Subject: Picking robot for our packing lines

Hello,

We build packing lines for wrapped goods. We need a ceiling-mounted delta picking robot with four axes, which lifts goods off a belt, turns them and sets them in cartons. We would take 300 a year.

It must carry 3 kg, gripper included, over a working diameter of 800 mm. We need that width for 100 mm of height and 200 mm of height in all; the lowest part may narrow to 300 mm. With 3 kg it should still accelerate at 50 m/s². With a light item, 25 mm up, 305 mm across, 25 mm down and back should take 0.5 s at most. Repeatability should be 0.2 mm. A 3 kg load 200 mm square must make half a turn, either way, in 0.25 s.

It hangs under our frame on six M12 screws on a 530 mm circle: three pairs 120° apart, 12° between the screws of a pair. Two of the places have an 8 mm pin midway. The frame's opening is 270 mm across, with 210 mm free above its underside. Seen from above, the fixed housings must stay inside a 900 mm circle. The limit on mass is 50 kg. Grippers use ISO 9409-1-31.5-4-M5 and centre in its 20 mm recess. We can set the frame's height to suit.

Our cabinet holds the controller and the servo drives, for 2,450 W of motors at 230 V, with 24 V for control and a category 1 stop to IEC 60204-1. If power fails, nothing may drop. One person must be able to free the robot by hand, and it must know its position after a weekend switched off. After a collision, line staff should get it running again themselves.

The hall is dry, with paper dust; machines are wiped with a damp cloth, never hosed.

As general machine builders, you told us that your mill cannot travel round work more than half a metre across in one set-up.

Regards

**Design reasoning**

## What 3 kg at 50 m/s² asks of the shoulders

The moving load is the 3 kg, about 0.7 kg of platform, half of six rods (0.4 kg) and half of whatever turns the tool (0.5 kg): 4.6 kg. Accelerated upward, that is 4.6 × (50 + 9.8) = 275 N. The worst place is the lower rim of the full-width space, where the rods pull most obliquely. I estimate up to 800 N in one rod and 114 N m at one shoulder there; both are to be confirmed by test.

## Arm lengths from the far rim

The shoulder axes lie 130 mm from the centre and the platform's balls 53 mm. With the platform 400 mm away from an arm and 650 mm below its shoulder, the distance to span is √(477² + 650²) = 806 mm. Upper arms of 250 mm and forearms of 620 mm reach 870 mm. With a forearm of 550 mm they would reach only 800 mm, short of that corner. An upper arm of 200 mm would leave 14 mm before the limb is straight, where it loses control of the platform.

In this space the arms work from 22° above level to 91° below; they may travel from -40° to +98°, but from 26° above level they rise past the frame's underside and need it open over them. You give us only the 270 mm opening, so each arm's buffer must move outward, to about 100 mm from the shoulder axis, and stop it between 23° and 26° above level. Its size has to be worked out, and the stop tested at full speed. The tool face works from 679 to 904 mm below the frame, at full width down to 804 mm.

## Shoulder drives lying flat

Each arm has a 750 W servo motor with a spring brake, in line with a 20 to 1 planetary reducer. It gives 45 N m rated, 130 N m peak and 3,000 / 20 = 150 rpm, or 900°/s. The peak covers the estimated 114 N m. The reducer's own output bearings carry the arm.

Upright motors with right-angle gears would shorten the covers. But an 80 mm motor standing at 130 mm radius reaches out to 170 mm, and the frame's opening ends at 135 mm. So the motors lie along the shoulder axes, under the frame.

## Turning the tool without carrying its motor

A 3 kg load 200 mm square has an inertia of 3 × 0.2² / 6 = 0.02 kg m². Half a turn in 0.25 s needs π / 0.125² = 201 rad/s², hence 4 N m for the load, and peaks at 1,440°/s. A 200 W motor with a 10 to 1 reducer gives 6 N m rated, 17 N m peak and 1,800°/s.

On the platform, this drive would add 2.1 kg and save 0.5 kg of shaft. The moving load would grow by a third, while the shoulders have only 14 % to spare. The drive therefore stands in the base, and a telescopic shaft with two universal joints turns the tool.

The joints are 520.5 to 760.4 mm apart in the working space; the shaft spans 479 to 805 mm between its polyurethane bumpers. It tilts to atan(400 / 520.5) = 37.5°, where the 17 N m peak becomes 17 / cos 37.5° = 21.4 N m. The bought ball spline is rated for 48 N m running. Each bush of a joint sees 21.4 / 0.027 = 790 N, against 1 kN swinging. The yokes are milled from 7075 and the crosses from 303 stainless; the long outer part is a carbon tube of 22 × 19 mm. The shaft's two inner yokes lie in one plane, so the tool turns evenly.

## Joints that swing 40° and let go

When the platform moves sideways, a rod leans by asin(400 / 620) = 40°. Ordinary closed rod ends allow about 15°. I use 13 mm balls on studs, in open acetal cups, held by two springs at each end of a rod pair. Stretched from 84 to 93 mm, each spring pulls 30 + 9 × 3.7 = 63 N. The cup's wall runs straight on past the ball's middle, so the rod's force cannot wedge it off. In a crash the rods come off their balls, and staff hook them on again.

The studs are turned from 420 stainless, hardened and ground. At the end of the 7 mm neck, 800 N × 8 mm gives 190 MPa. At the arm's face the moment grows to 800 N × 24.5 mm = 20 N m. A 14 mm collar takes it there only while the thread's preload holds it tight; the thread's 6.3 mm relief alone would see 800 MPa. On the collar's face of 14 by 8 mm, that needs 19.6 N m / 2.32 mm = 8.4 kN. The tightening torque for it has still to be worked out, and tested for settling. The rods are carbon tubes of 15 × 13 mm: 800 N on 44 mm² is 18 MPa. Pushed, they would buckle at about 1.7 kN, taking 60 GPa for woven carbon. They are bonded into turned 6061 sockets.

## One casting for the base

Three drive seats, three mounting lugs and a cable chamber must hold their places to one another. Milled from solid, the base would start as a block of about 580 mm diameter and 210 mm height, some 150 kg, to leave about 9 kg. At 300 a year I choose a sand casting in A356 with cores in the chamber and the cheeks, 8 mm side walls and 1° of draft. It is milled from above and from each cheek's cover side. The pads together span about 530 mm, more than the mill can go round in one set-up, so their edge chamfers are cast.

## Arms, platform and covers

The arms are milled from 6061 plate, 40 mm wide, with 35 mm deep pockets that leave a 5 mm floor. The platform, also 6061, holds two 6903 bearings. Spindle and tool flange are one turned piece, so no further joint lies between yoke and gripper.

Drive covers and tower are injection-moulded in ABS V0, with walls of 3 and 2.5 mm. The top plate and battery lid are laser-cut aluminium. Foam gaskets, 3 mm thick, are squeezed to 2 mm against metal stops.

## Power failure and the night after

The three shoulder brakes close without power. A button under the base opens them from the 24 V line while the other hand holds the platform. A small board under the top plate carries a cell that keeps the encoders' turn count; it is changed from above through its own lid.

Every motor is fixed, so no cable flexes. Cables run from two sealed connectors through the ring-shaped chamber and the hollow cheeks, or up the tower to the fourth motor, and nothing runs along the arms.

## Assembly and service

Reducers, motors and arms go onto the hanging base first. The top plate is wired on the bench and lowered with its harness. The fourth drive passes down through it. The centre shaft is clamped on from below, turned so that its screws face the gap over an arm, and comes off the same way. Platform and rods follow. Covers and tower go on last, once all thread locker has cured, because it cracks ABS.

## Check against the brief

- **3 kg over 800 mm:** met for reach; full width over 125 mm of height, 225 mm in all, narrowing to 300 mm.
- **50 m/s² with 3 kg:** to be tested, with the load's centre as far below the tool face as in use; 114 N m estimated, 130 available.
- **Cycle of 0.5 s:** to be tested. At 50 m/s² with square corners, one way takes 0.156 + 2 × 0.045 s, so there and back 0.49 s. That is tight; rounded corners and a light load help.
- **Repeatability of 0.2 mm:** to be tested. Reducers with 3 arcmin of play would give 0.22 mm at the elbow, and the load would have to keep the gears to one side. But at the far rim the rods push the arm that they pull at the centre. The shoulder reducers therefore have 1 arcmin, which is 0.07 mm at the elbow, at a higher price. At the far rim, where two arms are almost unloaded, their play together can still shift the platform 3.7 times as far: 0.27 mm from end to end, or about ±0.13 mm. That leaves 0.2 - 0.13 = 0.07 mm for all else.
- **Half a turn in 0.25 s:** met by calculation, with one full turn of range each way.
- **Frame:** not yet met, since a raised arm can strike it; the 260 mm top plate passes the 270 mm opening, and the tower stands 186 mm above the frame's underside. The six M12 threads are met: they lie on the 530 mm circle, 12° apart in each pair, with an 8 mm hole midway. These holes are round, so one of your two pins must be diamond-shaped; please confirm that it is. Lifting the tower off its motor takes about 330 mm, so the robot must come down for work on the fourth drive.
- **900 mm circle:** met; the housings stay within 391 mm of the centre.
- **50 kg:** met on an estimate of 45 kg, of which the shoulder drives are 22 kg.
- **2,450 W at 230 V:** met; 3 × 750 + 200.
- **Tool face:** met for screws, dowel and recess. The standard's outer 40 mm pilot is left out.
- **Stop, holding and release by hand:** to be tested with your cabinet. Release needs 24 V; from your supply alone, the brakes would stay locked when it is dead, and someone caught by an arm would stay caught. So a 24 V battery of 3.4 Ah, with its charger, comes with each robot, and your cabinet must have room for it. It backs up the button's line, and no other, so that the brakes still close, and gives current only while the button is pressed. The three brakes draw 3 × 0.4 = 1.2 A, so half an hour takes 0.6 Ah, which an aged battery still holds.
- **Position after a weekend:** met by calculation; 65 hours at 0.2 mA take 13 mAh of the 2,000 mAh or more in the AA lithium cell.
- **Recovery after a collision:** to be tested; hooking a spring on takes 86 N. A pull hook with a handle comes with each robot, to keep fingers off the wire.
- **Dust and wiping:** to be tested; I claim no IP number.

The main trade-off is the telescopic shaft. It has 41 to 45 mm in reserve at its ends, against an estimated 39 mm of coasting from 3 m/s. Two millimetres are too few to rely on an estimate, so the coasting must be measured before release, and the controller must limit speed toward those ends to suit. No stop at a single arm can protect it. If the controller fails, the drives stall against a bumper with about 2 kN, which the shaft, the spindle's bearings and the fourth reducer must bear; that needs a test. The dry cups will wear, and are made to be pushed out and replaced.

The model that follows still lacks the buffers farther out. They hold up its release, for people's safety.

design.py (build123d, millimetres) builds the pieces and their assembly, and ends with product, the parts list, where each made piece names the folder of its shop programs. Part 1 of 3:

FILE: design.py
"""Four-axis delta picking robot: 800 mm working diameter, 3 kg payload, hung from a frame."""

from functools import cache
from math import acos, atan2, cos, degrees, hypot, radians, sin, sqrt, tan

from build123d import *


# ---------------------------------------------------------------- axes and links
SHOULDER_R = 130
UPPER_ARM = 250
FOREARM = 620
PLATFORM_R = 53
SPAN = 85  # between the two balls of a pair
SECTORS = (0, 120, 240)
ARM_RANGE = (-40, 98)  # from level, downward positive
TOOL_RANGE = (-360, 360)
PLATFORM_AT = (-20, 31, -494)
TOOL_TURN = 106
SHOULDER_RATIO, TOOL_RATIO = 20, 10
PAYLOAD = 3
WORK_R, WORK_TOP, WORK_KNEE = 400, -525, -650  # the controller keeps the platform's balls in a cylinder
WORK_FOOT_R, WORK_BOTTOM = 150, -750  # and in a cone under it

# ---------------------------------------------------------------- threads and fits
PITCH = {3: 0.5, 4: 0.7, 5: 0.8, 6: 1, 8: 1.25, 12: 1.75}
CLEAR = {3: 3.4, 4: 4.5, 5: 5.5, 6: 6.6, 8: 9}
RUN_OUT = 3  # pitches of drilled hole under a blind thread
SLIP = 0.03  # a pilot is this much under its H7 bore
RING_PRESS = 0.08  # the seal ring is this much over its H7 bore
BOND = 0.1  # a bonded seat is this much over its tube
LEAD, EDGE = 0.5, 0.3  # lead-in chamfers, and those of small or thin seats
GASKET, GASKET_GAP = 3, 2  # closed-cell EPDM foam, free and as its stops leave it
STOP_D, STOP_HOLE = 7.1, 7.5  # a boss or clinched standoff that is such a stop, and its hole in the gasket
LIMITER_D = {3: 5, 4: 6}  # split steel sleeves that carry the screws' preload through the plastic covers

# ---------------------------------------------------------------- base
# Its origin is the middle of the shoulders. In a sector x is radial and y runs along the shoulder axis.
DRAFT = 1
DECK_Z = 123
CHEEK_IN, CHEEK_OUT = 37, 136  # the face beside the arm, and the one under the cover
# Corners (x, z, radius) about the shoulder axis.
CHEEK = [(92.5, DECK_Z, 0), (-118, DECK_Z, 0), (-116, 30, 12), (-4, -86, 12), (37, -78, 250), (75, -63.5, 6), (89.5, 27, 800)]
CHEEK_EDGE = 2.5  # rounds the face beside the arm
BASE_EDGE = 0.5  # breaks the milled edges of the land and of the faces under the covers
CHEEK_WALL, CHEEK_ROOF, CHEEK_FLOOR = 8, 11, 48
THROAT_R = 58  # room for the upper universal joint
LUG_R, LUG_OUT, LUG_UNDER, LUG_CORNER = 291, 131, 105, 10
PAD_R, PAD_Z = 245, 125
PAD_EDGE = 1  # a cast chamfer, so that milling the pad leaves no square edge
MOUNT_R, MOUNT_ANGLES, MOUNT_M = 265, (12, 24), 12  # screws from the frame
INSERT_M, INSERT_PITCH, INSERT_L, INSERT_THREAD, INSERT_HOLE = 16, 1.5, 12, 14.5, 17  # their steel inserts; depths of the thread and hole for one
MOUNT_DOWEL, MOUNT_DOWEL_DEPTH = 8, 12  # one hole a pad; the frame carries a round and a diamond pin
ZERO_D, ZERO_R, ZERO_ANGLE, ZERO_AT = 8, 62, 19, -10  # a setting pin passes through arm and cheek when the arm stands at ZERO_AT
DRUM_R, DRUM_UNDER, CHAMBER_R, CHAMBER_Z = 131, 74, 115, 82  # cable chamber
LAND_R = 120.5  # the top plate bears on bare metal outside this, its gasket lies inside
BOSS_R, BOSS_Z, BOSS_BORE, BOSS_SCREW_R = 48, 88, 64, 40  # seat of the fourth drive, so low that its yoke's screws lie under the drum
SEAT_Y, SEAT_BORE, SEAT_SCREW_R, SEAT_STOCK = 59, 95, 57.5, 2.5  # seat of a reducer, IEC flange FF115
SEAT_SQUARE, SEAT_CORNER = 103, 10.5
FEED_X, FEED_W, FEED_H = 30, 20, 7  # a rib on the cheek's floor, through which the roof's riser feeds the seat's upper boss
RING_D, RING_Y = 100, 39.5  # recess of the seal ring
DRIVE_TURN = 45  # motors stand on a corner, their plugs under the covers' bulge
TAB_AT, TAB_R = 150, 12  # tab of an arm's buffer
PLATE_SCREW_R, PLATE_SCREW_ANGLES = 125.5, range(40, 360, 60)
EARTH_R, EARTH_ANGLE, EARTH_Z = 109, 225, 108  # boss of the earth screw
BUTTON_R, BUTTON_ANGLE, BUTTON_D = 97, 100, 16  # brake release, under the drum, so that the other hand can hold the platform
BUTTON_SEAT_D, BUTTON_WALL = 24, 6  # spot face of its nut

# ---------------------------------------------------------------- covers
COVER_WALL, COVER_FLANGE, COVER_LIP = 3, 4, 1
COVER_FILLET = COVER_WALL / 2  # between wall and flange
COVER_SKIRT, COVER_SEAM = 1.2, 0.3  # the rim that hides the gasket, and the seam that it leaves
COVER_Y = CHEEK_OUT + GASKET_GAP
COVER_EDGE_Y, COVER_END_Y, COVER_BEVEL = 321, 332, 12.5  # the bevel round the end
COVER_RIDGE_Y, COVER_ROOF = 331.5, 2.5  # the end's diagonal ridge, and its slope
COVER_TOP = 121
COVER_BLENDS = (10, 8)  # at the bevel's two edges
# The outer wall is crowned like the cheek, and runs on from the flange's lip.
COVER_ROOT = [(77, -37, 3), (87.3, 27, 800), (89.5, 99, 9), (-22, 101, 12), (-54, 119, 14), (-115, 119, 24), (-114, 68, 14), (-77, 19, 16), (-69, -16, 10), (-4, -84, 5)]
COVER_EDGE = [(59.5, -36, 19), (69.5, 27, 800), (76, 86.5, 20), (-21, 88, 12), (-56, 114, 22), (-111, 114, 32), (-111, 69, 22), (-71, 22, 16), (-66, -14, 22), (-3, -75, 20)]
COVER_SCREWS = [(79, 113), (-22, 113), (-94, 22), (64, -58)]
TOWER_TOP, TOWER_TOP_R, TOWER_FOOT_R, TOWER_WALL, TOWER_EDGE = 311, 42, 51, 2.5, 4
TOWER_RIB, TOWER_RIB_W, TOWER_RIB_DROP, TOWER_RIB_ANGLE = 4.5, 48, 8, 240
TOWER_RIB_BLEND, TOWER_RIB_ROOT = 3, 4
TOWER_FILLET = TOWER_WALL / 2  # between wall and flange
TOWER_FLANGE_R, TOWER_FLANGE, TOWER_LUG_R, TOWER_SCREW_R, TOWER_SCREW_ANGLES = 57, 3, 7, 59, (25, 115, 205, 295)

# ---------------------------------------------------------------- top plate and what stands on it
PLATE_R, PLATE, PLATE_HOLE_R = 130, 6, 46.5  # the fourth drive lifts out through the hole
PLATE_Z = DECK_Z + GASKET_GAP
PLATE_TOP = PLATE_Z + PLATE
HOOD_R, HOOD_ANGLES = 81, (-20, 160)
HOOD_L, HOOD_W, HOOD_FOOT, HOOD_H = 60, 40, 24, 63
HOOD_SHOULDER, HOOD_CORNERS, HOOD_SEAL = 19, (4, 8, 4), 2  # its corners at foot, shoulder and top
HOOD_CUTOUT, HOOD_SCREWS = (48, 35), (70, 32)  # size 6B bulkhead housing, EN 175301-801
LID_R, LID_ANGLE, LID_SIZE, LID, LID_OPENING, LID_SCREWS = 87, 70, (108, 54), 3, (61, 40, 8), (94, 28)
LID_Z = TOWER_Z = PLATE_TOP + GASKET_GAP
BOARD_SIZE, BOARD, BOARD_CORNER, BOARD_SCREWS, STANDOFF, STANDOFF_D = (80, 36), 1.6, 3, (72, 28), 16, 4.2
BOARD_Z = PLATE_TOP - STANDOFF  # it hangs from the top plate, its cell upward under the lid and its plugs downward
CELL_Y, HOLDER_PEGS, HOLDER_PEG_D = 8, (23.25, 6), 2.65  # AA holder Keystone 2460
BOARD_PLUG_Y, BOARD_PLUG_H = -12, 9.8  # JST XH and PH, mated
BOARD_PLUGS = {"brake 1": -26, "supply": -15.5, "brake 3": -5, "brake 2": 4, "battery": 13, "button": 24.5}

# ---------------------------------------------------------------- drives
OUTPUT_Y, OUTPUT_D, OUTPUT_SCREW_R, OUTPUT_DOWEL = 17, 63, 25, 6  # ISO 9409-1-50 hole circle
NOSE_Y, REDUCER_FLANGE, MOTOR_Y = 47, 13, 162
SEAL_D, SEAL_W = 80, 8
# Servo frames: square, pilot, hole circle, screw, shaft, its length, ends of stator, brake and encoder, offset of the plugs.
SERVO_750 = dict(square=80, pilot=70, circle=90, screw=5, shaft=19, reach=35, stator=100, brake=132, encoder=155, aside=18)
SERVO_200 = dict(square=60, pilot=50, circle=70, screw=4, shaft=14, reach=30, stator=72, brake=72, encoder=96, aside=-8)
SERVO_FLANGE, PLUG_MOUTH = 8, (-6, 0, -14)
ADAPTOR_R, ADAPTOR, ADAPTOR_SPIGOT = 46, 8, 3
TOOL_PILOT, TOOL_SCREW_R, TOOL_REDUCER, TOOL_SHAFT_L = 40, 26, 85, 35
TOOL_SEAL, TOOL_BEARING, TOOL_BEARING_Z = (15, 25, 5), (15, 35, 11.75), (2, 15.25)  # two taper roller bearings 30202 take the centre shaft's thrust
TOOL_DRIVE_Z = BOSS_Z + ADAPTOR

# ---------------------------------------------------------------- upper arm
# x runs from the shoulder axis to the balls.
ARM_W, TIP_W, HUB_R, TIP_R, ARM_EDGE = 40, 36, 38, 8, 1
ARM_BACK, ARM_BELLY = 98.3, -67  # where they leave the hub
ARM_BROW, ARM_CHIN, THROAT_FILLET = (243, 20.5), -145, 13
TIP_STEP = (229, 240)  # where the arm narrows to its tip
POCKET_DEPTH, POCKET_R, POCKET_BLEND, POCKET_EDGE = 35, 4.2, 2, 0.5
POCKETS = [
    [(188, 31), (230, 22), (208, 7.5)],
    [(145, 5), (203, 7.5), (178, 35)],
    [(118, 40), (169, 35.5), (138, 3.5)],
    [(89, -4), (134, 2.5), (114.5, 40)],
    [(65, 40.5), (111, 40), (82.5, -6.5)],
    [(39, 1), (78, -6), (60.5, 40)],
    [(40, -3), (33, -23), (72, -9)],
    [(19, 36.5), (55, 39.5), (37.5, 8)],
]
HUB_POCKET_D, HUB_POCKET, HUB_BOSS_D, HUB_THREAD = 64, 20, 13, 9
CAP_D, CAP, CAP_SPIGOT, CAP_SINK = 70, 2, 3, 11.2

# ---------------------------------------------------------------- rods and ball joints
BALL_D, NECK_D, NECK_L, NECK_R = 13, 7, 8, 1.2
BALL_CROWN = 6.3  # from the middle of a ball to the flat on its end
STUD_AF, STUD_HEX, STUD_M, STUD_THREAD, STUD_RELIEF = 11, 4, 8, 14, 2.5
STUD_COLLAR_D, STUD_COLLAR = 14, 1.5  # under the hexagon; it spreads the stud's moment over the aluminium
STUD_REACH = (SPAN - TIP_W) / 2
ROD_D, ROD_BORE = 15, 13
SOCKET_HEAD_R, SOCKET_D, SOCKET_L, SOCKET_FLOOR, SOCKET_RAMP = 13, 20, 58, 36, (16, 34)
CUP_D, CUP_H, CUP_PRESS, EJECTOR_D = 17, 8, 0.1, 3.5
CUP_BAND = 0.06  # plus or minus on the cup's outside, so that the smallest is still tight in its H7 seat
CUP_PLAY = 0.3  # on the ball, as moulded; the press fit leaves 0.2 of it
CUP_LIP, SOCKET_FACE = 1, 1.5  # the cup's wall runs straight on past the ball's middle: the rod's force can't wedge it off, and it slips on by hand
SPRING_AT, PIN_SEAT, PIN_D, PIN_L, PIN_M, PIN_THREAD, PIN_HEAD = 30, 8.5, 5, 13, 4, 6, (7, 2)
PIN_NECK, PIN_SOCKET, PIN_FLAT = (3.1, 1.4), (2.5, 2), 3.2  # the thread's relief; hexagon socket; top of the domed head
BUSH_D, BUSH_L, BUSH_GROOVE, BUSH_Y, BUSH_NECK = 13, 9, (8, 3), 17.5, (8, 3)
SPRING_D, SPRING_WIRE = 9.5, 1.6
HOOK_WRAP = 202  # the hook springs open by 0.3 as it clicks onto its bush
HOOK_L = 12.5  # from a bush's middle to the coils, so that the bush passes between them and the hook's tip

# ---------------------------------------------------------------- platform
# Its origin is the middle of the balls.
BAR, BAR_EDGE, WAIST_FILLET, WAIST_EDGE = 14, 3.5, 30, 1
PLATFORM_UNDER, PLATFORM_FOOT_R, PLATFORM_CONE = -19, 27, 30
PLATFORM_CONE_R = PLATFORM_FOOT_R - (PLATFORM_UNDER + BAR / 2) / tan(radians(PLATFORM_CONE))
BEARING = (17, 30, 7)  # 6903
BEARING_Z, SPACER, LIP_D, COLLAR_D = -16.5, 6, 26, 21
JOURNAL_D, JOURNAL_BAND = BEARING[0] + 0.01, (-0.009, 0.003)  # seat of the inner rings: 17 k6 of ISO 286 with 0.001 more for turning
HOUSING_BAND = (-0.015, 0.006)  # seat of the outer rings, 30 K7
SPACER_BAND = 0.02  # plus or minus on each spacer's length: all four rings are clamped, so their difference loads the balls
BEARING_TOP = BEARING_Z + 2 * BEARING[2] + SPACER
RETAINER_D, RETAINER, RETAINER_SCREW_R, RETAINER_SINK, RETAINER_THREAD = 49, 3, 19.5, 6.72, 8
FLANGE_D, FLANGE_Z, FLANGE = 53, -29, 8.5
FLANGE_RECESS, FLANGE_SCREW_R, FLANGE_DOWEL = (20, 4.5), 15.75, 5  # recess and holes of ISO 9409-1-31.5-4-M5
TOOL_ZERO_D, TOOL_ZERO_R, TOOL_ZERO_DEPTH = 4, 22.5, 6  # a setting pin passes through the flange into the platform
DRAW_GAP = 0.4  # the retainer clamps the bearings' outer rings before it bottoms, at their least width too
RETAINER_RECESS = RETAINER + DRAW_GAP
SPINDLE_M, SPINDLE_PITCH, SPINDLE_RELIEF = 16, 1, (14.4, 1.5)
SPINDLE_NUT_AF, SPINDLE_NUT = 22, 5  # it clamps the inner rings, and the yoke stands on it
SHOULDER_Z = -PLATFORM_AT[2] - FLANGE_Z  # the tool face is the lowest point

# ---------------------------------------------------------------- centre shaft
# A yoke's origin is the middle of its joint, with the pins along x and the hub toward +z.
UPPER_JOINT_Z = 40
LOWER_JOINT_Z = 44.5  # above the platform's balls
FORK_OUT, FORK_IN, FORK_DEPTH, EAR_R, EAR_NECK = 33, 25, 20, 10, 12
LINER_BORE, LINER_D, LINER_L, LINER_FLANGE, LINER_WALL = 6, 8, 4, 12, 1  # composite bush in each ear, its flange inside: 1 kN swinging, 2.5 kN at rest
CROSS_CORE, CROSS_ARM, CROSS_PIN, CROSS_PLAY, CROSS_VENT = 12, 10, 12, 0.1, 2.5
CROSS_PIN_D, CROSS_BORE, CROSS_PIN_CROWN = LINER_BORE - 0.01, LINER_BORE - 0.03, 0.9  # a g6 pin, its seat, and its domed outer end
CROSS_L, CROSS_FLOOR = FORK_IN - 2 * LINER_WALL - CROSS_PLAY, FORK_OUT / 2 - CROSS_PIN
YOKE_END, TUBE_YOKE_W = 31, 16
TONGUE_W, TONGUE_H, TONGUE_D = 12, 6, 20  # the plug drives its yoke by the two ends of a tongue, bonded and drawn down by one screw
TONGUE_RIB, TONGUE_SINK = 9, 11.2  # between these ends a rib ties the yoke's cheeks together and takes the screw, whose head lies in the plug's floor
TONGUE_ROOT, TONGUE_EDGE = 2, 1.5  # the roots of the yoke's two notches, and the tongue's chamfers that clear them
TONGUE_GAP = 0.5  # under the tongue and beside the rib; the roots of both are filleted by as much
VENT_D, VENT_R = 2, 7.5  # the air that the spline shaft displaces leaves the tube through both ends of the tongue
SHAFT_YOKE_W, SQUARE, YOKE_PIN, YOKE_PIN_AT = 24, 10, 3, 24  # the spline shaft is driven by a bonded square; the pin only holds it in
CLAMP_END, CLAMP_W, CLAMP_BORE, CLAMP_SLIT = 36, 25, 14, (1.5, 13)
CLAMP_SCREW, CLAMP_THREAD = (8.5, 28), 7.5  # both screws pass through notches in the shaft, so that the yoke can't slide along it
KEY, NUT_KEY = (5, 12, 3, 2.3), (3, 20, 1.8, 1.4)  # DIN 6885: width, length, depth in the shaft and in the hub
# Along the shaft, from the lower joint.
PLUG_D, PLUG_L, PLUG_FLOOR = 24.5, 28, 4
PLUG_AT = YOKE_END
TUBE_D, TUBE_BORE = 22, 19
SLEEVE_D, SLEEVE_AT, SLEEVE_EDGE = 27.5, 354, 1
SLEEVE_BOND, SLEEVE_WEB, SLEEVE_THROAT, SLEEVE_L = 20, 2, 14.2, 90
SLEEVE_HEAD_D, SLEEVE_STEP = 32, 40  # it widens round the nut's key, nipple and circlip
SPLINE_D, SPLINE_L, SPLINE_THREAD, NUT_D, NUT_L, OIL_HOLE = 13.6, 419, 13, 23, 65, 2  # compact ball spline of size 15 with a long nut
DISC, DISC_BORE, DISC_WASHER = 4, 9, (5.3, 15, 1)  # the disc sits on a spigot, so that its washer is drawn onto steel
BUMPER, BUMPER_BORE, UPPER_BUMPER_D, LOWER_BUMPER_D = 4, 13, 32, 18  # polyurethane rings that end the stroke
NUT_AT = SLEEVE_BOND + SLEEVE_WEB
DISC_AT = FORK_DEPTH + SPLINE_L - DISC  # from the upper joint
TUBE_L = SLEEVE_AT + SLEEVE_BOND - PLUG_AT - PLUG_FLOOR

UP = (Align.CENTER, Align.CENTER, Align.MIN)
DOWN = (Align.CENTER, Align.CENTER, Align.MAX)


# ================================================================ sketches and features that pieces share
def polar(radius, angle):
    return radius * cos(radians(angle)), radius * sin(radians(angle))


def grid(size):
    return [(a * size[0] / 2, b * size[1] / 2) for a, b in ((1, 1), (-1, 1), (-1, -1), (1, -1))]


def rounded(corners):
    """A polygon, anticlockwise, each corner (x, y, radius) rounded."""
    bends = []
    for before, (x, y, radius), after in zip(corners[-1:] + corners, corners, corners[1:] + corners[:1]):
        at = Vector(x, y)
        a, b = (Vector(*before[:2]) - at).normalized(), (Vector(*after[:2]) - at).normalized()
        half = acos(a.dot(b)) / 2
        bends.append((at + a * radius / tan(half), at + (a + b).normalized() * radius * (1 / sin(half) - 1), at + b * radius / tan(half)))
    with BuildSketch() as sketch:
        with BuildLine():
            for bend, following in zip(bends, bends[1:] + bends[:1]):
                if bend[0] != bend[2]:
                    ThreePointArc(*bend)
                Line(bend[2], following[0])
        make_face()
    return sketch.sketch


def inset(corners, wall, least=1):
    """The corners of the outline that lies one wall further in."""
    moved = []
    for before, (x, y, radius), after in zip(corners[-1:] + corners, corners, corners[1:] + corners[:1]):
        a, b = Vector(x - before[0], y - before[1]).normalized(), Vector(after[0] - x, after[1] - y).normalized()
        shift = Vector(-a.Y - b.Y, a.X + b.X) * (wall / (1 + a.dot(b)))
        moved.append((x + shift.X, y + shift.Y, max(radius - wall, least) if a.cross(b).Z > 0 else radius + wall))
    return moved


def across(y, x=0):
    """The plane square to a shoulder axis; its sketches are drawn in x and z."""
    return Plane(origin=(x, y, 0), x_dir=(1, 0, 0), z_dir=(0, -1, 0))


def section(*points):
    """Half a section (radius, z), to be revolved about z."""
    with BuildSketch(Plane.XZ) as sketch:
        with BuildLine():
            Polyline(*points, close=True)
        make_face()
    return sketch.sketch


def tube_section(bore, outside, start, end, edge=0):
    r, big = bore / 2, outside / 2
    if not edge:
        return section((r, start), (big, start), (big, end), (r, end))
    return section((r, start), (big - edge, start), (big, start + edge), (big, end - edge), (big - edge, end), (r, end))


def tapped(size, depth, blind=True):
    """Threaded holes down -z at the current locations."""
    Cylinder(size / 2, depth, align=DOWN, mode=Mode.SUBTRACT)
    if blind:
        Cylinder((size - PITCH[size]) / 2, depth + RUN_OUT * PITCH[size], align=DOWN, mode=Mode.SUBTRACT)


def drilled(size, depth):
    Cylinder(size / 2, depth, align=DOWN, mode=Mode.SUBTRACT)


def led_in(size, lead=LEAD):
    """The chamfer at the mouth of a hole of that size."""
    Cone(size / 2, size / 2 + lead, lead, align=DOWN, mode=Mode.SUBTRACT)


def facing(x, y, z, way):
    """A place on a face whose outward normal is way."""
    return Plane(origin=(x, y, z), z_dir=way).location


def cut_square(square, diameter):
    with BuildSketch() as sketch:
        Rectangle(square, square)
        Circle(diameter / 2, mode=Mode.INTERSECT)
    return sketch.sketch


# ================================================================ base
DRIVE = Pos(SHOULDER_R, 0, 0) * Rot(-90, 0, 0) * Rot(0, 0, DRIVE_TURN)  # z along a shoulder axis, -x toward the bulge
SEAT_SCREWS = [polar(SEAT_SCREW_R, 45 + 90 * k) for k in range(4)]
BOSS_SCREWS = [polar(BOSS_SCREW_R, TOWER_RIB_ANGLE + 90 * k) for k in range(4)]
PLATE_SCREWS = [polar(PLATE_SCREW_R, a) for a in PLATE_SCREW_ANGLES]
MOUNT_SCREWS = [polar(MOUNT_R, s + a) for s in SECTORS for a in MOUNT_ANGLES]
MOUNT_DOWELS = [polar(MOUNT_R, s + sum(MOUNT_ANGLES) / 2) for s in SECTORS]
ZERO_HOLE = polar(ZERO_R, ZERO_ANGLE - ZERO_AT)  # in a cheek, x and z from the shoulder axis
EARTH_PLACE = Pos(*polar(EARTH_R, EARTH_ANGLE), EARTH_Z) * Rot(0, 0, EARTH_ANGLE + 105)  # x along the terminal
SLOPE = tan(radians(DRAFT))


def lug_outline(inner=0):
    side = CHEEK_IN - DECK_Z * SLOPE + EDGE
    with BuildSketch() as sketch:
        with Locations((SHOULDER_R + 70, side)):
            Rectangle(LUG_R, LUG_OUT - side, align=(Align.MIN, Align.MIN))
        Circle(LUG_R, mode=Mode.INTERSECT)
        fillet(sketch.vertices().sort_by(Axis.X)[-2:], LUG_CORNER)
        if inner:
            Circle(inner, mode=Mode.SUBTRACT)
    return sketch.sketch


def seat_outline():
    """The recess that a reducer's flange lies in."""
    with BuildSketch() as sketch:
        RectangleRounded(SEAT_SQUARE, SEAT_SQUARE, SEAT_CORNER)
    return sketch.sketch


def cheek_block():
    """A cheek with its lug and the buffer's tab, solid."""
    with BuildPart() as cheek:
        extrude(across(CHEEK_OUT, SHOULDER_R) * rounded(CHEEK), CHEEK_OUT - 30)
        split(bisect_by=Plane((0, CHEEK_IN, 0), z_dir=(0, 1, SLOPE)))
        fillet(cheek.faces().sort_by(Axis.Y)[0].edges().sort_by(Axis.Z)[:-1], CHEEK_EDGE)
        with BuildSketch(Plane((0, 0, DECK_Z), x_dir=(1, 0, 0), z_dir=(0, 0, -1))):
            add(mirror(lug_outline(), Plane.XZ, mode=Mode.PRIVATE))
            SlotCenterPoint((DRUM_R, 0), (TAB_AT, 0), 2 * TAB_R)
        extrude(amount=DECK_Z - LUG_UNDER, taper=DRAFT)
    return cheek.part


@cache
def cheek_room():
    """What the core leaves hollow in a cheek: open toward the cover, with a pad for the reducer, its feeding rib and a boss for each cover screw."""
    mouth = CHEEK_OUT + 10
    feed = Vector(FEED_X, DECK_Z - CHEEK_ROOF - SEAT_SCREW_R)
    corners = inset([(x, min(z, DECK_Z - CHEEK_ROOF + CHEEK_WALL), r) for x, z, r in CHEEK], CHEEK_WALL, least=8)
    with BuildPart() as room:
        extrude(across(mouth, SHOULDER_R) * rounded(corners), mouth - CHEEK_FLOOR, taper=DRAFT)
        fillet(room.faces().sort_by(Axis.Y)[0].edges(), 3)
        with Locations(*[facing(SHOULDER_R + x, mouth, z, (0, 1, 0)) for x, z in COVER_SCREWS]):
            Cone(8.5, 7, mouth - CHEEK_FLOOR + 1, align=DOWN, mode=Mode.SUBTRACT)
        with Locations(DRIVE * Pos(0, 0, SEAT_Y + SEAT_STOCK)):
            Cone(SEAT_BORE / 2 + 9, SEAT_BORE / 2 + 8, SEAT_Y - CHEEK_IN, align=DOWN, mode=Mode.SUBTRACT)
            with Locations(*SEAT_SCREWS):
                Cone(11, 10, SEAT_Y - CHEEK_IN, align=DOWN, mode=Mode.SUBTRACT)
        with BuildSketch(across(CHEEK_FLOOR, SHOULDER_R)):
            with Locations((0, SEAT_SCREW_R)):
                Rectangle(feed.length + FEED_W, FEED_W, rotation=degrees(atan2(feed.Y, feed.X)), align=(Align.MIN, Align.CENTER))
        extrude(amount=FEED_H, dir=(0, 1, 0), taper=5 * DRAFT, mode=Mode.SUBTRACT)
        with Locations((0, 0, CHAMBER_Z)):
            Cylinder(THROAT_R + CHEEK_WALL + 2, 2 * DECK_Z, align=DOWN, mode=Mode.SUBTRACT)
    return room.part


def chamber(stock=0):
    """The ring-shaped cable chamber, open to the top."""
    with BuildPart() as ring:
        top = DECK_Z + 10
        profile = rounded([(0, top, 0), (0, BOSS_Z + stock, 0), (BOSS_R, BOSS_Z + stock, 0), (BOSS_R + 1, CHAMBER_Z, 4), (CHAMBER_R - 1.5, CHAMBER_Z, 4), (CHAMBER_R + 0.3, top, 0)])
        revolve(Plane.XZ * profile, Axis.Z)
        with Locations((*polar(EARTH_R, EARTH_ANGLE), EARTH_Z + stock)):
            Cone(8, 7, EARTH_Z + stock - CHAMBER_Z + 1, align=DOWN, mode=Mode.SUBTRACT)
    return ring.part


def base_block():
    """The outside of the casting, with the throat."""
    with BuildPart() as block:
        add([Rot(0, 0, sector) * cheek_block() for sector in SECTORS])
        with Locations((0, 0, DRUM_UNDER)):
            Cone(THROAT_R + 2, THROAT_R, DRUM_UNDER + 40, align=DOWN, mode=Mode.SUBTRACT)
        revolve(Plane.XZ * rounded([(0, DRUM_UNDER, 0), (DRUM_R - 1, DRUM_UNDER, 5), (DRUM_R, DECK_Z, 0), (0, DECK_Z, 0)]), Axis.Z)
    return block.part


def make_base():
    with BuildPart() as base:
        add(base_block())
        add(chamber(), mode=Mode.SUBTRACT)
        with PolarLocations(0, len(SECTORS)):
            add(cheek_room(), mode=Mode.SUBTRACT)
        for sector in SECTORS:
            turn = Rot(0, 0, sector)
            extrude(turn * Pos(0, 0, DECK_Z) * lug_outline(PAD_R), PAD_Z - DECK_Z, dir=(0, 0, 1))
            extrude(turn * DRIVE * Pos(0, 0, SEAT_Y) * seat_outline(), 2 * SEAT_STOCK, mode=Mode.SUBTRACT)
            with Locations(turn * DRIVE * Pos(0, 0, SEAT_Y)):
                drilled(SEAT_BORE, SEAT_Y - CHEEK_IN + 5)
                led_in(SEAT_BORE, 2 * LEAD)
                with Locations((0, 0, RING_Y - SEAT_Y)):
                    drilled(RING_D, 6)
                    with Locations(Rot(180, 0, 0)):
                        led_in(SEAT_BORE)
                with Locations(*SEAT_SCREWS):
                    tapped(8, 14.5)
            with Locations(*[turn * facing(SHOULDER_R + x, CHEEK_OUT, z, (0, 1, 0)) for x, z in COVER_SCREWS]):
                tapped(3, 8)
            with Locations(turn * facing(SHOULDER_R + ZERO_HOLE[0], CHEEK_FLOOR, ZERO_HOLE[1], (0, 1, 0))):
                drilled(ZERO_D, CHEEK_FLOOR - CHEEK_IN + 2)
            with Locations(turn * Pos(TAB_AT, 0, DECK_Z)):
                tapped(6, DECK_Z - LUG_UNDER, blind=False)
        chamfer(base.faces().group_by(Axis.Z)[-1].edges(), PAD_EDGE)
        revolve(tube_section(2 * LAND_R, 2 * DRUM_R, DECK_Z, PLATE_Z), Axis.Z)
        chamfer(base.faces().group_by(Axis.Z)[-1].sort_by(SortBy.DISTANCE)[0].edges(), BASE_EDGE)
        for sector in SECTORS:
            to_cover = Axis((0, 0, 0), polar(1, sector + 90))
            chamfer(base.faces().filter_by(to_cover).sort_by(to_cover)[-1].outer_wire().edges(), BASE_EDGE)
        with Locations((0, 0, BOSS_Z)):
            drilled(BOSS_BORE, BOSS_Z - DRUM_UNDER)
            led_in(BOSS_BORE)
            with Locations(*BOSS_SCREWS):
                tapped(5, BOSS_Z - DRUM_UNDER, blind=False)
        with Locations(*[(x, y, PLATE_Z) for x, y in PLATE_SCREWS]):
            tapped(4, 10)
        with Locations(EARTH_PLACE):
            tapped(4, 9)
        with Locations(*[(x, y, PAD_Z) for x, y in MOUNT_SCREWS]):
            drilled(INSERT_M, INSERT_THREAD)
            drilled(INSERT_M - INSERT_PITCH, INSERT_HOLE)
            led_in(INSERT_M)
        with Locations(*[(x, y, PAD_Z) for x, y in MOUNT_DOWELS]):
            drilled(MOUNT_DOWEL, MOUNT_DOWEL_DEPTH)
            drilled(MOUNT_DOWEL - 0.2, MOUNT_DOWEL_DEPTH + 1)
            led_in(MOUNT_DOWEL)
        with Locations((*polar(BUTTON_R, BUTTON_ANGLE), DRUM_UNDER + BUTTON_WALL)):
            drilled(BUTTON_D + 0.2, BUTTON_WALL)
            Cylinder(BUTTON_SEAT_D / 2, BUTTON_WALL, align=UP, mode=Mode.SUBTRACT)
    return base.part


def make_seal_ring():
    """Origin on the shoulder axis, z along it."""
    head, body, seal = RING_D / 2 - 0.2, (SEAT_BORE + RING_PRESS) / 2, SEAL_D / 2
    front, floor, back = CHEEK_IN - 1, CHEEK_IN + SEAL_W + 0.3, NOSE_Y - 0.2
    with BuildPart() as ring:
        revolve(section((seal, CHEEK_IN + 0.5), (seal + LEAD, CHEEK_IN), (head - 2.5, CHEEK_IN), (head - 1.5, front), (head - 0.7, front), (head, front + 0.7), (head, RING_Y),
                        (body, RING_Y), (body, back - LEAD), (body - LEAD, back), (seal - 4, back), (seal - 4, floor), (seal, floor)), Axis.Z)
    return ring.part


# ================================================================ covers
@cache
def cover_body(wall=0):
    """The cover without its flange; with a wall, the room inside it."""
    edge, end = COVER_EDGE_Y - 0.4 * wall, inset(COVER_EDGE, COVER_BEVEL)
    rows = [(COVER_Y, COVER_ROOT), (edge - 6, COVER_EDGE), (edge, inset(COVER_EDGE, 0.25)), (COVER_END_Y - 0.4 * wall, end)]
    ridge = Vector(end[5][0] - end[0][0], 0, end[5][1] - end[0][1]).normalized()
    with BuildPart() as body:
        loft([across(y) * rounded(inset(corners, wall)) for y, corners in rows], ruled=True)
        for side in (1, -1):
            fall = ridge.cross(Vector(0, side, 0)) * tan(radians(COVER_ROOF))
            split(bisect_by=Plane((end[0][0], COVER_RIDGE_Y - wall, end[0][1]), z_dir=fall - Vector(0, 1, 0)))
        rim = [e for e in body.edges() if min((e @ 0).Y, (e @ 1).Y) > edge + 1]
        fillet(ShapeList(rim).sort_by(SortBy.LENGTH)[:-1], COVER_BLENDS[1] - wall)  # all but the ridge
        fillet([e for e in body.edges() if abs((e @ 0).Y - edge) + abs((e @ 1).Y - edge) < 0.01], COVER_BLENDS[0] - wall)
    return body.part


def cover_flange_outline():
    return [(x, min(z, COVER_TOP), r or 6) for x, z, r in CHEEK]


def cover_shape():
    """The outside of the cover, solid."""
    with BuildPart() as cover:
        extrude(across(COVER_Y) * rounded(cover_flange_outline()), COVER_FLANGE, dir=(0, 1, 0), taper=2 * DRAFT)
        fillet(cover.faces().sort_by(Axis.Y)[-1].edges(), COVER_LIP)
        add(cover_body())
        fillet(cover.edges(Select.NEW).filter_by_position(Axis.Y, COVER_Y + COVER_LIP, COVER_Y + 2 * COVER_FLANGE), COVER_FILLET)
        with BuildSketch(across(COVER_Y)):
            add(rounded(cover_flange_outline()))
            add(rounded(inset(cover_flange_outline(), COVER_SKIRT)), mode=Mode.SUBTRACT)
        extrude(amount=GASKET_GAP - COVER_SEAM)
        with Locations(*[facing(x, COVER_Y, z, (0, 1, 0)) for x, z in COVER_SCREWS]):
            Cylinder(STOP_D / 2, GASKET_GAP, align=DOWN)
    return cover.part


def make_drive_cover():
    """Origin on the shoulder axis, in the arm's middle plane."""
    with BuildPart() as cover:
        add(cover_shape())
        add(cover_body(COVER_WALL), mode=Mode.SUBTRACT)
        with Locations(*[facing(x, COVER_Y + COVER_FLANGE, z, (0, 1, 0)) for x, z in COVER_SCREWS]):
            drilled(LIMITER_D[3], COVER_FLANGE + GASKET_GAP)
    return cover.part


def cover_gasket_outline():
    with BuildSketch() as sketch:
        add(outer := rounded(inset(cover_flange_outline(), COVER_SKIRT + 0.2)))
        add(rounded(inset(cover_flange_outline(), CHEEK_WALL - 0.5, least=6)), mode=Mode.SUBTRACT)
        with Locations(*COVER_SCREWS):
            Circle(STOP_HOLE / 2 + 3.1)
        add(outer, mode=Mode.INTERSECT)
        with Locations(*COVER_SCREWS):
            Circle(STOP_HOLE / 2, mode=Mode.SUBTRACT)
    return sketch.sketch


def make_cover_gasket():
    with BuildPart() as gasket:
        extrude(cover_gasket_outline(), GASKET)
    return gasket.part


TOWER_H = TOWER_TOP - TOWER_Z
TOWER_SCREWS = [polar(TOWER_SCREW_R, a) for a in TOWER_SCREW_ANGLES]


def tower_body(wall=0):
    """The tower without its flange; with a wall, the room inside it. The rib is the way of the motor's cables."""
    def cone(extra, height):
        top = TOWER_FOOT_R - (TOWER_FOOT_R - TOWER_TOP_R) * height / TOWER_H
        return Plane.XZ * rounded([(0, 0, 0), (TOWER_FOOT_R + extra - wall, 0, 0), (top + extra - wall, height - wall, TOWER_EDGE - wall), (0, height - wall, 0)])

    with BuildPart() as body:
        revolve(cone(TOWER_RIB, TOWER_H - TOWER_RIB_DROP), Axis.Z)
        for side in (1, -1):
            way = Rot(0, 0, TOWER_RIB_ANGLE) * Plane((TOWER_FOOT_R - 4, side * (TOWER_RIB_W / 2 + 2 - wall), 0), z_dir=(0.1, -side, -0.03)).location
            split(bisect_by=Plane(way))
        split(bisect_by=Plane((0, 0, 0), z_dir=polar(1, TOWER_RIB_ANGLE)))
        fillet(body.edges().filter_by(GeomType.HYPERBOLA), TOWER_RIB_BLEND - wall)
        revolve(cone(0, TOWER_H), Axis.Z)
        if not wall:
            fillet([e for e in body.edges(Select.NEW) if e.center().Z > 1], TOWER_RIB_ROOT)
    return body.part


def tower_foot():
    with BuildSketch() as foot:
        Circle(TOWER_FLANGE_R)
        with Locations(*TOWER_SCREWS):
            Circle(TOWER_LUG_R)
        fillet([v for v in foot.vertices() if abs(v.Y) > 1], 4)
    return foot.sketch


def tower_shape():
    with BuildPart() as tower:
        extrude(tower_foot(), TOWER_FLANGE)
        add(tower_body())
        fillet(tower.faces().filter_by(Axis.Z).sort_by(Axis.Z)[1].inner_wires().edges(), TOWER_FILLET)
    return tower.part


def make_tower():
    """Origin on its gasket."""
    with BuildPart() as tower:
        add(tower_shape())
        add(tower_body(TOWER_WALL), mode=Mode.SUBTRACT)
        with Locations(*[(x, y, TOWER_FLANGE) for x, y in TOWER_SCREWS]):
            drilled(LIMITER_D[4], TOWER_FLANGE)
    return tower.part


def cable_notch():
    """The way of the fourth motor's cables through the top plate."""
    return Rot(0, 0, TOWER_RIB_ANGLE) * Pos(TOWER_FOOT_R - 11, 0) * rounded([(x, y, 5) for x, y in grid((24, 34))])


def tower_gasket_outline():
    with BuildSketch() as sketch:
        add(tower_foot())
        Circle(TOWER_FOOT_R - TOWER_WALL, mode=Mode.SUBTRACT)
        add(cable_notch(), mode=Mode.SUBTRACT)
        with Locations(*TOWER_SCREWS):
            Circle(STOP_HOLE / 2, mode=Mode.SUBTRACT)
    return sketch.sketch


def make_tower_gasket():
    with BuildPart() as gasket:
        extrude(tower_gasket_outline(), GASKET)
    return gasket.part


# ================================================================ top plate, lid, board
def tangent(radius, angle):
    """A place on the top plate with x round the tower and -y outward."""
    return Rot(0, 0, angle) * Pos(radius, 0) * Rot(0, 0, 90)


HOOD_PLACES = [tangent(HOOD_R, a) for a in HOOD_ANGLES]
LID_PLACE = tangent(LID_R, LID_ANGLE)
PLATE_TAPS = [tuple((place * Pos(x, y)).position)[:2] for place in HOOD_PLACES for x, y in grid(HOOD_SCREWS)]
PLATE_STOPS = TOWER_SCREWS + [tuple((LID_PLACE * Pos(x, y)).position)[:2] for x, y in grid(LID_SCREWS)]
BOARD_STANDOFFS = [tuple((LID_PLACE * Pos(x, y)).position)[:2] for x, y in grid(BOARD_SCREWS)]


def top_plate_outline():
    with BuildSketch() as sketch:
        Circle(PLATE_R)
        Circle(PLATE_HOLE_R, mode=Mode.SUBTRACT)
        add(cable_notch(), mode=Mode.SUBTRACT)
        with Locations(*HOOD_PLACES):
            RectangleRounded(*HOOD_CUTOUT, 3, mode=Mode.SUBTRACT)
        with Locations(LID_PLACE):
            RectangleRounded(*LID_OPENING, mode=Mode.SUBTRACT)
    return sketch.sketch


def make_top_plate():
    with BuildPart() as plate:
        extrude(top_plate_outline(), PLATE)
        with Locations(*[(x, y, PLATE) for x, y in PLATE_SCREWS]):
            drilled(CLEAR[4], PLATE)
        with Locations(*[(x, y, PLATE) for x, y in PLATE_TAPS]):
            tapped(4, PLATE, blind=False)
        with Locations(*[(x, y, PLATE) for x, y in PLATE_STOPS]):
            drilled(STOP_D, PLATE)
        with Locations(*[(x, y, PLATE) for x, y in BOARD_STANDOFFS]):
            drilled(STANDOFF_D, PLATE)
    return plate.part


def plate_gasket_outline():
    with BuildSketch() as sketch:
        Circle(LAND_R - 0.3)
        Circle(CHAMBER_R + 0.5, mode=Mode.SUBTRACT)
    return sketch.sketch


def make_plate_gasket():
    with BuildPart() as gasket:
        extrude(plate_gasket_outline(), GASKET)
    return gasket.part


def lid_outline(gasket=False):
    with BuildSketch() as sketch:
        RectangleRounded(*LID_SIZE, 10)
        with Locations(*grid(LID_SCREWS)):
            Circle((STOP_HOLE if gasket else CLEAR[4]) / 2, mode=Mode.SUBTRACT)
        if gasket:
            RectangleRounded(*LID_OPENING, mode=Mode.SUBTRACT)
    return sketch.sketch


def make_battery_lid():
    with BuildPart() as lid:
        extrude(lid_outline(), LID)
    return lid.part


def make_lid_gasket():
    with BuildPart() as gasket:
        extrude(lid_outline(gasket=True), GASKET)
    return gasket.part


def make_brake_board():
    with BuildPart() as board:
        with BuildSketch():
            RectangleRounded(*BOARD_SIZE, BOARD_CORNER)
            with Locations(*grid(BOARD_SCREWS)):
                Circle(1.6, mode=Mode.SUBTRACT)
            with Locations(*[(side * HOLDER_PEGS[0], CELL_Y + side * HOLDER_PEGS[1]) for side in (1, -1)]):
                Circle(HOLDER_PEG_D / 2, mode=Mode.SUBTRACT)
        extrude(amount=BOARD)
    return board.part


TOOL_SCREWS = [polar(TOOL_SCREW_R, 45 + 90 * k) for k in range(4)]
ADAPTOR_SCREWS = [polar(BOSS_SCREW_R, 90 * k) for k in range(4)]


def make_adaptor_ring():
    """Origin on the boss of the base."""
    bore, spigot = TOOL_PILOT / 2, (BOSS_BORE - 4 * SLIP) / 2
    with BuildPart() as ring:
        revolve(section((bore, -ADAPTOR_SPIGOT), (spigot - LEAD, -ADAPTOR_SPIGOT), (spigot, LEAD - ADAPTOR_SPIGOT), (spigot, 0), (ADAPTOR_R, 0),
                        (ADAPTOR_R, ADAPTOR - LEAD), (ADAPTOR_R - LEAD, ADAPTOR), (bore + LEAD, ADAPTOR), (bore, ADAPTOR - LEAD)), Axis.Z)
        with Locations(*[(x, y, ADAPTOR) for x, y in TOOL_SCREWS + ADAPTOR_SCREWS]):
            drilled(CLEAR[5], ADAPTOR + ADAPTOR_SPIGOT)
    return ring.part


# ================================================================ upper arm
HUB_SCREWS = [polar(OUTPUT_SCREW_R, 30 + 60 * k) for k in range(6)]


def arm_outline():
    """Back and belly are arcs that leave the hub along its tangents."""
    brow = Vector(*ARM_BROW) - Vector(UPPER_ARM, 0)
    nose = degrees(atan2(brow.Y, brow.X) - acos(TIP_R / brow.length))
    tip = [Vector(UPPER_ARM, 0) + Vector(*polar(TIP_R, a)) for a in (nose, -90, ARM_CHIN)]
    with BuildSketch() as sketch:
        with BuildLine():
            hub = ThreePointArc(polar(HUB_R, ARM_BACK), (-HUB_R, 0), polar(HUB_R, ARM_BELLY))
            TangentArc(hub @ 0, ARM_BROW, tangent=-(hub % 0))
            Line(ARM_BROW, tip[0])
            end = ThreePointArc(*tip)
            throat = JernArc(end @ 1, end % 1, THROAT_FILLET, -ARM_CHIN - 90 - 6)
            TangentArc(hub @ 1, throat @ 1, tangent=hub % 1)
        make_face()
    return sketch.sketch


def arm_pockets():
    with BuildSketch() as sketch:
        for corners in POCKETS:
            with BuildLine():
                FilletPolyline(*corners, radius=POCKET_R, close=True)
            make_face()
    return sketch.sketch


def make_upper_arm():
    """Origin on the shoulder axis; the pockets open toward -y, away from the cheek."""
    side = ARM_W / 2
    with BuildPart() as arm:
        extrude(across(0) * arm_outline(), side, both=True)
        chamfer(arm.faces().filter_by(Axis.Y).edges(), ARM_EDGE)
        with BuildSketch():
            Polygon((TIP_STEP[0], side), (TIP_STEP[1], TIP_W / 2), (UPPER_ARM + 20, TIP_W / 2), (UPPER_ARM + 20, side), align=None)
            mirror(about=Plane.XZ)
        extrude(amount=HUB_R, both=True, mode=Mode.SUBTRACT)
        extrude(across(-side) * arm_pockets(), POCKET_DEPTH, dir=(0, 1, 0), mode=Mode.SUBTRACT)
        chamfer(arm.faces().sort_by(Axis.Y)[0].inner_wires().edges(), POCKET_EDGE)
        fillet(arm.faces().filter_by(Axis.Y).filter_by_position(Axis.Y, POCKET_DEPTH - side - 0.1, POCKET_DEPTH - side + 0.1).edges(), POCKET_BLEND)
        with BuildSketch(across(-side)):
            Circle(HUB_POCKET_D / 2)
            Circle(HUB_BOSS_D / 2, mode=Mode.SUBTRACT)
        extrude(amount=-HUB_POCKET, mode=Mode.SUBTRACT)
        with Locations(across(-side).location):
            drilled(HUB_POCKET_D, CAP_SPIGOT)
            with Locations((0, 0, -CAP_SPIGOT)):
                tapped(5, HUB_THREAD)
            with Locations(*HUB_SCREWS):
                drilled(CLEAR[6], ARM_W)
            with Locations((OUTPUT_SCREW_R, 0)):
                drilled(OUTPUT_DOWEL + SLIP, ARM_W)
            with Locations(polar(ZERO_R, ZERO_ANGLE)):
                drilled(ZERO_D, ARM_W)
        with Locations(facing(0, side, 0, (0, 1, 0))):
            drilled(OUTPUT_D, side - OUTPUT_Y)  # on the reducer's output flange
            led_in(OUTPUT_D)
        with Locations(facing(OUTPUT_SCREW_R, OUTPUT_Y, 0, (0, 1, 0))):
            led_in(OUTPUT_DOWEL + SLIP)
        with Locations(facing(UPPER_ARM, side, 0, (0, 1, 0))):
            tapped(STUD_M, ARM_W, blind=False)
    return arm.part


def make_hub_cap():
    """Origin on the arm's face, z outward."""
    spigot = HUB_POCKET_D / 2 - 0.1
    with BuildPart() as cap:
        revolve(section((CLEAR[5] / 2, -CAP_SPIGOT), (spigot - LEAD, -CAP_SPIGOT), (spigot, LEAD - CAP_SPIGOT), (spigot, 0.1), (CAP_D / 2, 0.1), (CAP_D / 2, CAP - 1),
                        (CAP_D / 2 - 1, CAP), (CAP_SINK / 2, CAP), (CLEAR[5] / 2, CAP - (CAP_SINK - CLEAR[5]) / 2)), Axis.Z)
    return cap.part


# ================================================================ rods and ball joints
def stud_section(stock=0):
    """Origin in the ball, z toward the thread. The stock lies on ball and neck, which are ground."""
    ball, neck, collar, thread, relief = BALL_D / 2 + stock, NECK_D / 2 + stock, STUD_COLLAR_D / 2, STUD_M / 2, STUD_M / 2 - 0.85
    shank, hexagon = STUD_AF / 2 - 0.5, STUD_REACH - STUD_COLLAR - STUD_HEX
    root, flat, end = sqrt(ball**2 - neck**2), sqrt(ball**2 - BALL_CROWN**2), STUD_REACH + STUD_THREAD
    with BuildSketch(Plane.XZ) as sketch:
        with BuildLine():
            ThreePointArc((flat, -BALL_CROWN), (ball, 0), (neck, root))
            Polyline((neck, root), (neck, NECK_L), (shank, hexagon - 2.5), (shank, hexagon), (collar, hexagon + collar - shank), (collar, STUD_REACH),
                     (relief, STUD_REACH), (relief, STUD_REACH + STUD_RELIEF), (thread, STUD_REACH + STUD_RELIEF + thread - relief), (thread, end - 1), (thread - 1, end), (0, end), (0, -BALL_CROWN), (flat, -BALL_CROWN))
        make_face()
        fillet(sketch.vertices().sort_by_distance((neck, root, 0))[0], NECK_R - stock)
    return sketch.sketch


def make_ball_stud():
    with BuildPart() as stud:
        revolve(stud_section(), Axis.Z)
        with BuildSketch(Plane.XY.offset(STUD_REACH - STUD_COLLAR)):
            Circle(STUD_AF)
            RegularPolygon(STUD_AF / 2, 6, major_radius=False, mode=Mode.SUBTRACT)
        extrude(amount=-STUD_HEX, mode=Mode.SUBTRACT)
    return stud.part

def socket_section():
    shank, bore = SOCKET_D / 2, (ROD_D + BOND) / 2
    blend = sqrt(SOCKET_HEAD_R**2 - shank**2)
    with BuildSketch(Plane.XZ) as sketch:
        with BuildLine():
            ThreePointArc((0, -SOCKET_HEAD_R), (SOCKET_HEAD_R, 0), (shank, blend))
            Polyline((shank, blend), (shank, SOCKET_L - 1), (shank - 1, SOCKET_L), (bore + LEAD, SOCKET_L), (bore, SOCKET_L - LEAD), (bore, SOCKET_FLOOR), (0, SOCKET_FLOOR), (0, -SOCKET_HEAD_R))
        make_face()
        fillet(sketch.vertices().sort_by_distance((shank, blend, 0))[0], 3)
    return sketch.sketch


def socket_scoop(far=SOCKET_HEAD_R + 1):
    """What is milled from the socket's inner side, in x and z."""
    ramp = (SOCKET_RAMP[1] - SOCKET_RAMP[0]) / (SOCKET_D / 2)
    return rounded([(SOCKET_FACE, -far, 0), (far, -far, 0), (far, SOCKET_RAMP[0] + far * ramp, 0), (SOCKET_FACE, SOCKET_RAMP[0] + SOCKET_FACE * ramp, 9)])


def make_socket():
    """Origin in the ball, z along the rod, the cup open toward +x."""
    with BuildPart() as socket:
        revolve(socket_section(), Axis.Z)
        extrude(across(0) * socket_scoop(), SOCKET_D, both=True, mode=Mode.SUBTRACT)
        with Locations(facing(SOCKET_FACE, 0, 0, (1, 0, 0))):
            drilled(CUP_D, SOCKET_FACE + CUP_H)
            led_in(CUP_D, EDGE)
            drilled(EJECTOR_D, SOCKET_D)  # a punch pushes a worn cup out
        for side in (1, -1):
            with Locations(facing(0, side * SOCKET_D / 2, SPRING_AT, (0, side, 0))):
                drilled(PIN_D + 0.1, SOCKET_D / 2 - PIN_SEAT)
                tapped(PIN_M, SOCKET_D / 2, blind=False)
    return socket.part


def make_cup():
    """Origin in the ball, open toward +z. The springs hold the ball against the floor of its seat."""
    outside, seat, middle = (CUP_D + CUP_PRESS) / 2, (BALL_D + CUP_PLAY) / 2, CUP_PLAY / 2
    with BuildPart() as cup:
        with BuildSketch(Plane.XZ):
            with BuildLine():
                floor = CenterArc((0, middle), seat, -90, 90)
                Polyline(floor @ 1, (seat, CUP_LIP), (seat + SOCKET_FACE - CUP_LIP, SOCKET_FACE), (outside, SOCKET_FACE), (outside, 1.5 - CUP_H), (outside - 1.5, -CUP_H), (0, -CUP_H), floor @ 0)
            make_face()
        revolve(axis=Axis.Z)
    return cup.part


def pin_dome():
    """The curve of a spring pin's head, from its rim to the flat round its socket."""
    with BuildLine() as dome:
        RadiusArc((PIN_HEAD[0] / 2, PIN_L + LEAD), (PIN_FLAT / 2, PIN_L + PIN_HEAD[1]), -PIN_HEAD[0] / 2)
    return dome.edge()


def make_spring_pin():
    """A shoulder screw; origin at its shoulder, z toward the head."""
    high = PIN_L + PIN_HEAD[1]
    with BuildPart() as pin:
        with BuildSketch(Plane.XZ):
            with BuildLine():
                add(dome := pin_dome())
                Polyline(dome @ 1, (0, high), (0, -PIN_THREAD), (PIN_M / 2 - 0.4, -PIN_THREAD), (PIN_M / 2, 0.4 - PIN_THREAD), (PIN_M / 2, -PIN_NECK[1]), (PIN_NECK[0] / 2, -PIN_NECK[1]),
                         (PIN_NECK[0] / 2, 0), (PIN_D / 2, 0), (PIN_D / 2, PIN_L), (PIN_HEAD[0] / 2, PIN_L), dome @ 0)
            make_face()
        revolve(axis=Axis.Z)
        with BuildSketch(Plane.XY.offset(high)):
            RegularPolygon(PIN_SOCKET[0] / 2, 6, major_radius=False)
        extrude(amount=-PIN_SOCKET[1], mode=Mode.SUBTRACT)
    return pin.part


def bush_section():
    """Origin in the middle of the groove, z outward."""
    bore, rim, end = PIN_D / 2 + 0.1, BUSH_D / 2, BUSH_L / 2
    root, half, neck, inner = BUSH_GROOVE[0] / 2, BUSH_GROOVE[1] / 2, BUSH_NECK[0] / 2, SOCKET_D / 2 + 0.1 - BUSH_Y
    head, seat = PIN_HEAD[0] / 2 + 0.2, PIN_SEAT + PIN_L - BUSH_Y - 0.2
    return section((bore, inner), (neck, inner), (neck, -end), (rim - 0.6, -end), (rim, 0.6 - end), (rim, -half), (root, -half + 0.7), (root, half - 0.7), (rim, half), (rim, end - 0.6),
                   (rim - 0.6, end), (head, end), (head, seat), (bore + 0.1, seat))  # the bore has draft


def make_spring_bush():
    with BuildPart() as bush:
        revolve(bush_section(), Axis.Z)
    return bush.part


# ================================================================ platform
RETAINER_SCREWS = [polar(RETAINER_SCREW_R, a) for a in SECTORS]
TOOL_FACE_SCREWS = [polar(FLANGE_SCREW_R, 45 + 90 * k) for k in range(4)]
SPINDLE_SHOULDER = BEARING_TOP + SPINDLE_NUT - DRAW_GAP
KEY_AT = (FORK_DEPTH + CLAMP_END) / 2  # from the joint


def platform_outline():
    with BuildSketch() as sketch:
        with PolarLocations(0, len(SECTORS)):
            Rectangle(PLATFORM_R + BAR / 2, TIP_W, align=(Align.MIN, Align.CENTER))
        fillet([v for v in sketch.vertices() if hypot(v.X, v.Y) < TIP_W], WAIST_FILLET)
    return sketch.sketch


def platform_section(outside):
    top, seat, recess = BAR / 2, BEARING[1] / 2, RETAINER_D / 2 + 0.1
    return section((LIP_D / 2, PLATFORM_UNDER), (PLATFORM_FOOT_R, PLATFORM_UNDER), (PLATFORM_CONE_R, -top), (outside, -top), (outside, top), (recess, top), (recess, top - RETAINER_RECESS),
                   (seat + 0.3, top - RETAINER_RECESS), (seat, top - RETAINER_RECESS - 0.3), (seat, BEARING_Z), (LIP_D / 2, BEARING_Z))


def bar_nose():
    """The end of a platform bar, in x and z."""
    end = PLATFORM_R + BAR / 2
    return [(end - BAR_EDGE - 1, BAR / 2 + 1), (end, BAR / 2 - BAR_EDGE), (end, BAR_EDGE - BAR / 2), (end - BAR_EDGE - 1, -BAR / 2 - 1)]


def make_platform():
    with BuildPart() as platform:
        revolve(platform_section(PLATFORM_R + BAR), Axis.Z)
        extrude(platform_outline(), -PLATFORM_UNDER + 1, both=True, mode=Mode.INTERSECT)
        waist = platform_outline().wire()
        under = [e for e in platform.edges() if (m := e @ 0.5).Z < 0.01 - BAR / 2 and hypot(m.X, m.Y) < PLATFORM_R + BAR / 2 - 1 and waist.distance_to((m.X, m.Y, 0)) < 0.01]
        fillet(under, WAIST_EDGE)
        nose = bar_nose()
        for sector in SECTORS:
            turn = Rot(0, 0, sector)
            with BuildSketch(Plane(turn * across(0).location)):
                Polygon(*nose, (nose[3][0] + BAR, nose[3][1]), (nose[0][0] + BAR, nose[0][1]), align=None)
            extrude(amount=TIP_W, both=True, mode=Mode.SUBTRACT)
            with Locations(turn * facing(PLATFORM_R, TIP_W / 2, 0, (0, 1, 0))):
                tapped(STUD_M, TIP_W, blind=False)
        with Locations(*[(x, y, BAR / 2 - RETAINER_RECESS) for x, y in RETAINER_SCREWS]):
            tapped(3, RETAINER_THREAD)
        with Locations(facing(TOOL_ZERO_R, 0, PLATFORM_UNDER, (0, 0, -1))):
            drilled(TOOL_ZERO_D, TOOL_ZERO_DEPTH)
            drilled(TOOL_ZERO_D - 0.2, TOOL_ZERO_DEPTH + 1)
    return platform.part


def make_bearing_retainer():
    """Its spigot clamps the outer rings; its flange stays clear of the platform."""
    top, spigot = BAR / 2, BEARING[1] / 2 - 0.05
    with BuildPart() as retainer:
        revolve(section((LIP_D / 2, top), (LIP_D / 2, BEARING_TOP), (spigot, BEARING_TOP), (spigot, top - RETAINER), (RETAINER_D / 2, top - RETAINER), (RETAINER_D / 2, top)), Axis.Z)
        with Locations(*[(x, y, top) for x, y in RETAINER_SCREWS]):
            CounterSinkHole(CLEAR[3] / 2, RETAINER_SINK / 2, RETAINER, 90)
    return retainer.part


def make_inner_spacer():
    with BuildPart() as spacer:
        revolve(tube_section(BEARING[0] + 0.1, COLLAR_D, 0, SPACER), Axis.Z)
    return spacer.part


def make_outer_spacer():
    with BuildPart() as spacer:
        revolve(tube_section(LIP_D, BEARING[1] - 0.1, 0, SPACER, 0.3), Axis.Z)
    return spacer.part


def clamp_notches(z):
    """Where a clamp yoke's two screws cut across its shaft."""
    with Locations(*[(side * CLAMP_SCREW[0], 0, z) for side in (1, -1)]):
        Cylinder(CLEAR[5] / 2, CLAMP_BORE, rotation=(90, 0, 0), mode=Mode.SUBTRACT)


def spindle_section():
    rim, back, hub, recess, floor = FLANGE_D / 2, FLANGE_Z + FLANGE, COLLAR_D / 2, FLANGE_RECESS[0] / 2, FLANGE_Z + FLANGE_RECESS[1]
    seat, thread, relief, neck = JOURNAL_D / 2, SPINDLE_M / 2, SPINDLE_RELIEF[0] / 2, BEARING_TOP - SPINDLE_RELIEF[1]
    stub, top = (CLAMP_BORE - 0.02) / 2, LOWER_JOINT_Z - FORK_DEPTH - 0.5
    flange = [(0, floor), (recess, floor), (recess, FLANGE_Z + EDGE), (recess + EDGE, FLANGE_Z), (rim - 0.8, FLANGE_Z), (rim, FLANGE_Z + 0.8), (rim, back - 0.8), (rim - 0.8, back), (hub, back)]
    journal = [(hub, BEARING_Z), (seat, BEARING_Z), (seat, neck - seat + thread), (thread, neck), (relief, neck), (relief, BEARING_TOP)]
    end = [(thread, BEARING_TOP), (thread, SPINDLE_SHOULDER - LEAD), (thread - LEAD, SPINDLE_SHOULDER), (stub, SPINDLE_SHOULDER), (stub, top - LEAD), (stub - LEAD, top), (0, top)]
    return section(*flange, *journal, *end)


def make_spindle():
    """In one piece with the tool flange, so that no joint lies between the yoke and the tool."""
    with BuildPart() as spindle:
        revolve(spindle_section(), Axis.Z)
        with BuildSketch(Plane((0, KEY[2] - CLAMP_BORE / 2, LOWER_JOINT_Z - KEY_AT), x_dir=(0, 0, 1), z_dir=(0, -1, 0))):
            SlotOverall(KEY[1], KEY[0])
        extrude(amount=KEY[0], mode=Mode.SUBTRACT)
        clamp_notches(LOWER_JOINT_Z - CLAMP_SCREW[1])
        with Locations(*[facing(x, y, FLANGE_Z, (0, 0, -1)) for x, y in TOOL_FACE_SCREWS]):
            tapped(5, FLANGE, blind=False)
        with Locations(facing(FLANGE_SCREW_R, 0, FLANGE_Z, (0, 0, -1))):
            drilled(FLANGE_DOWEL, FLANGE)
        with Locations(facing(-TOOL_ZERO_R, 0, FLANGE_Z, (0, 0, -1))):
            drilled(TOOL_ZERO_D, FLANGE)
    return spindle.part
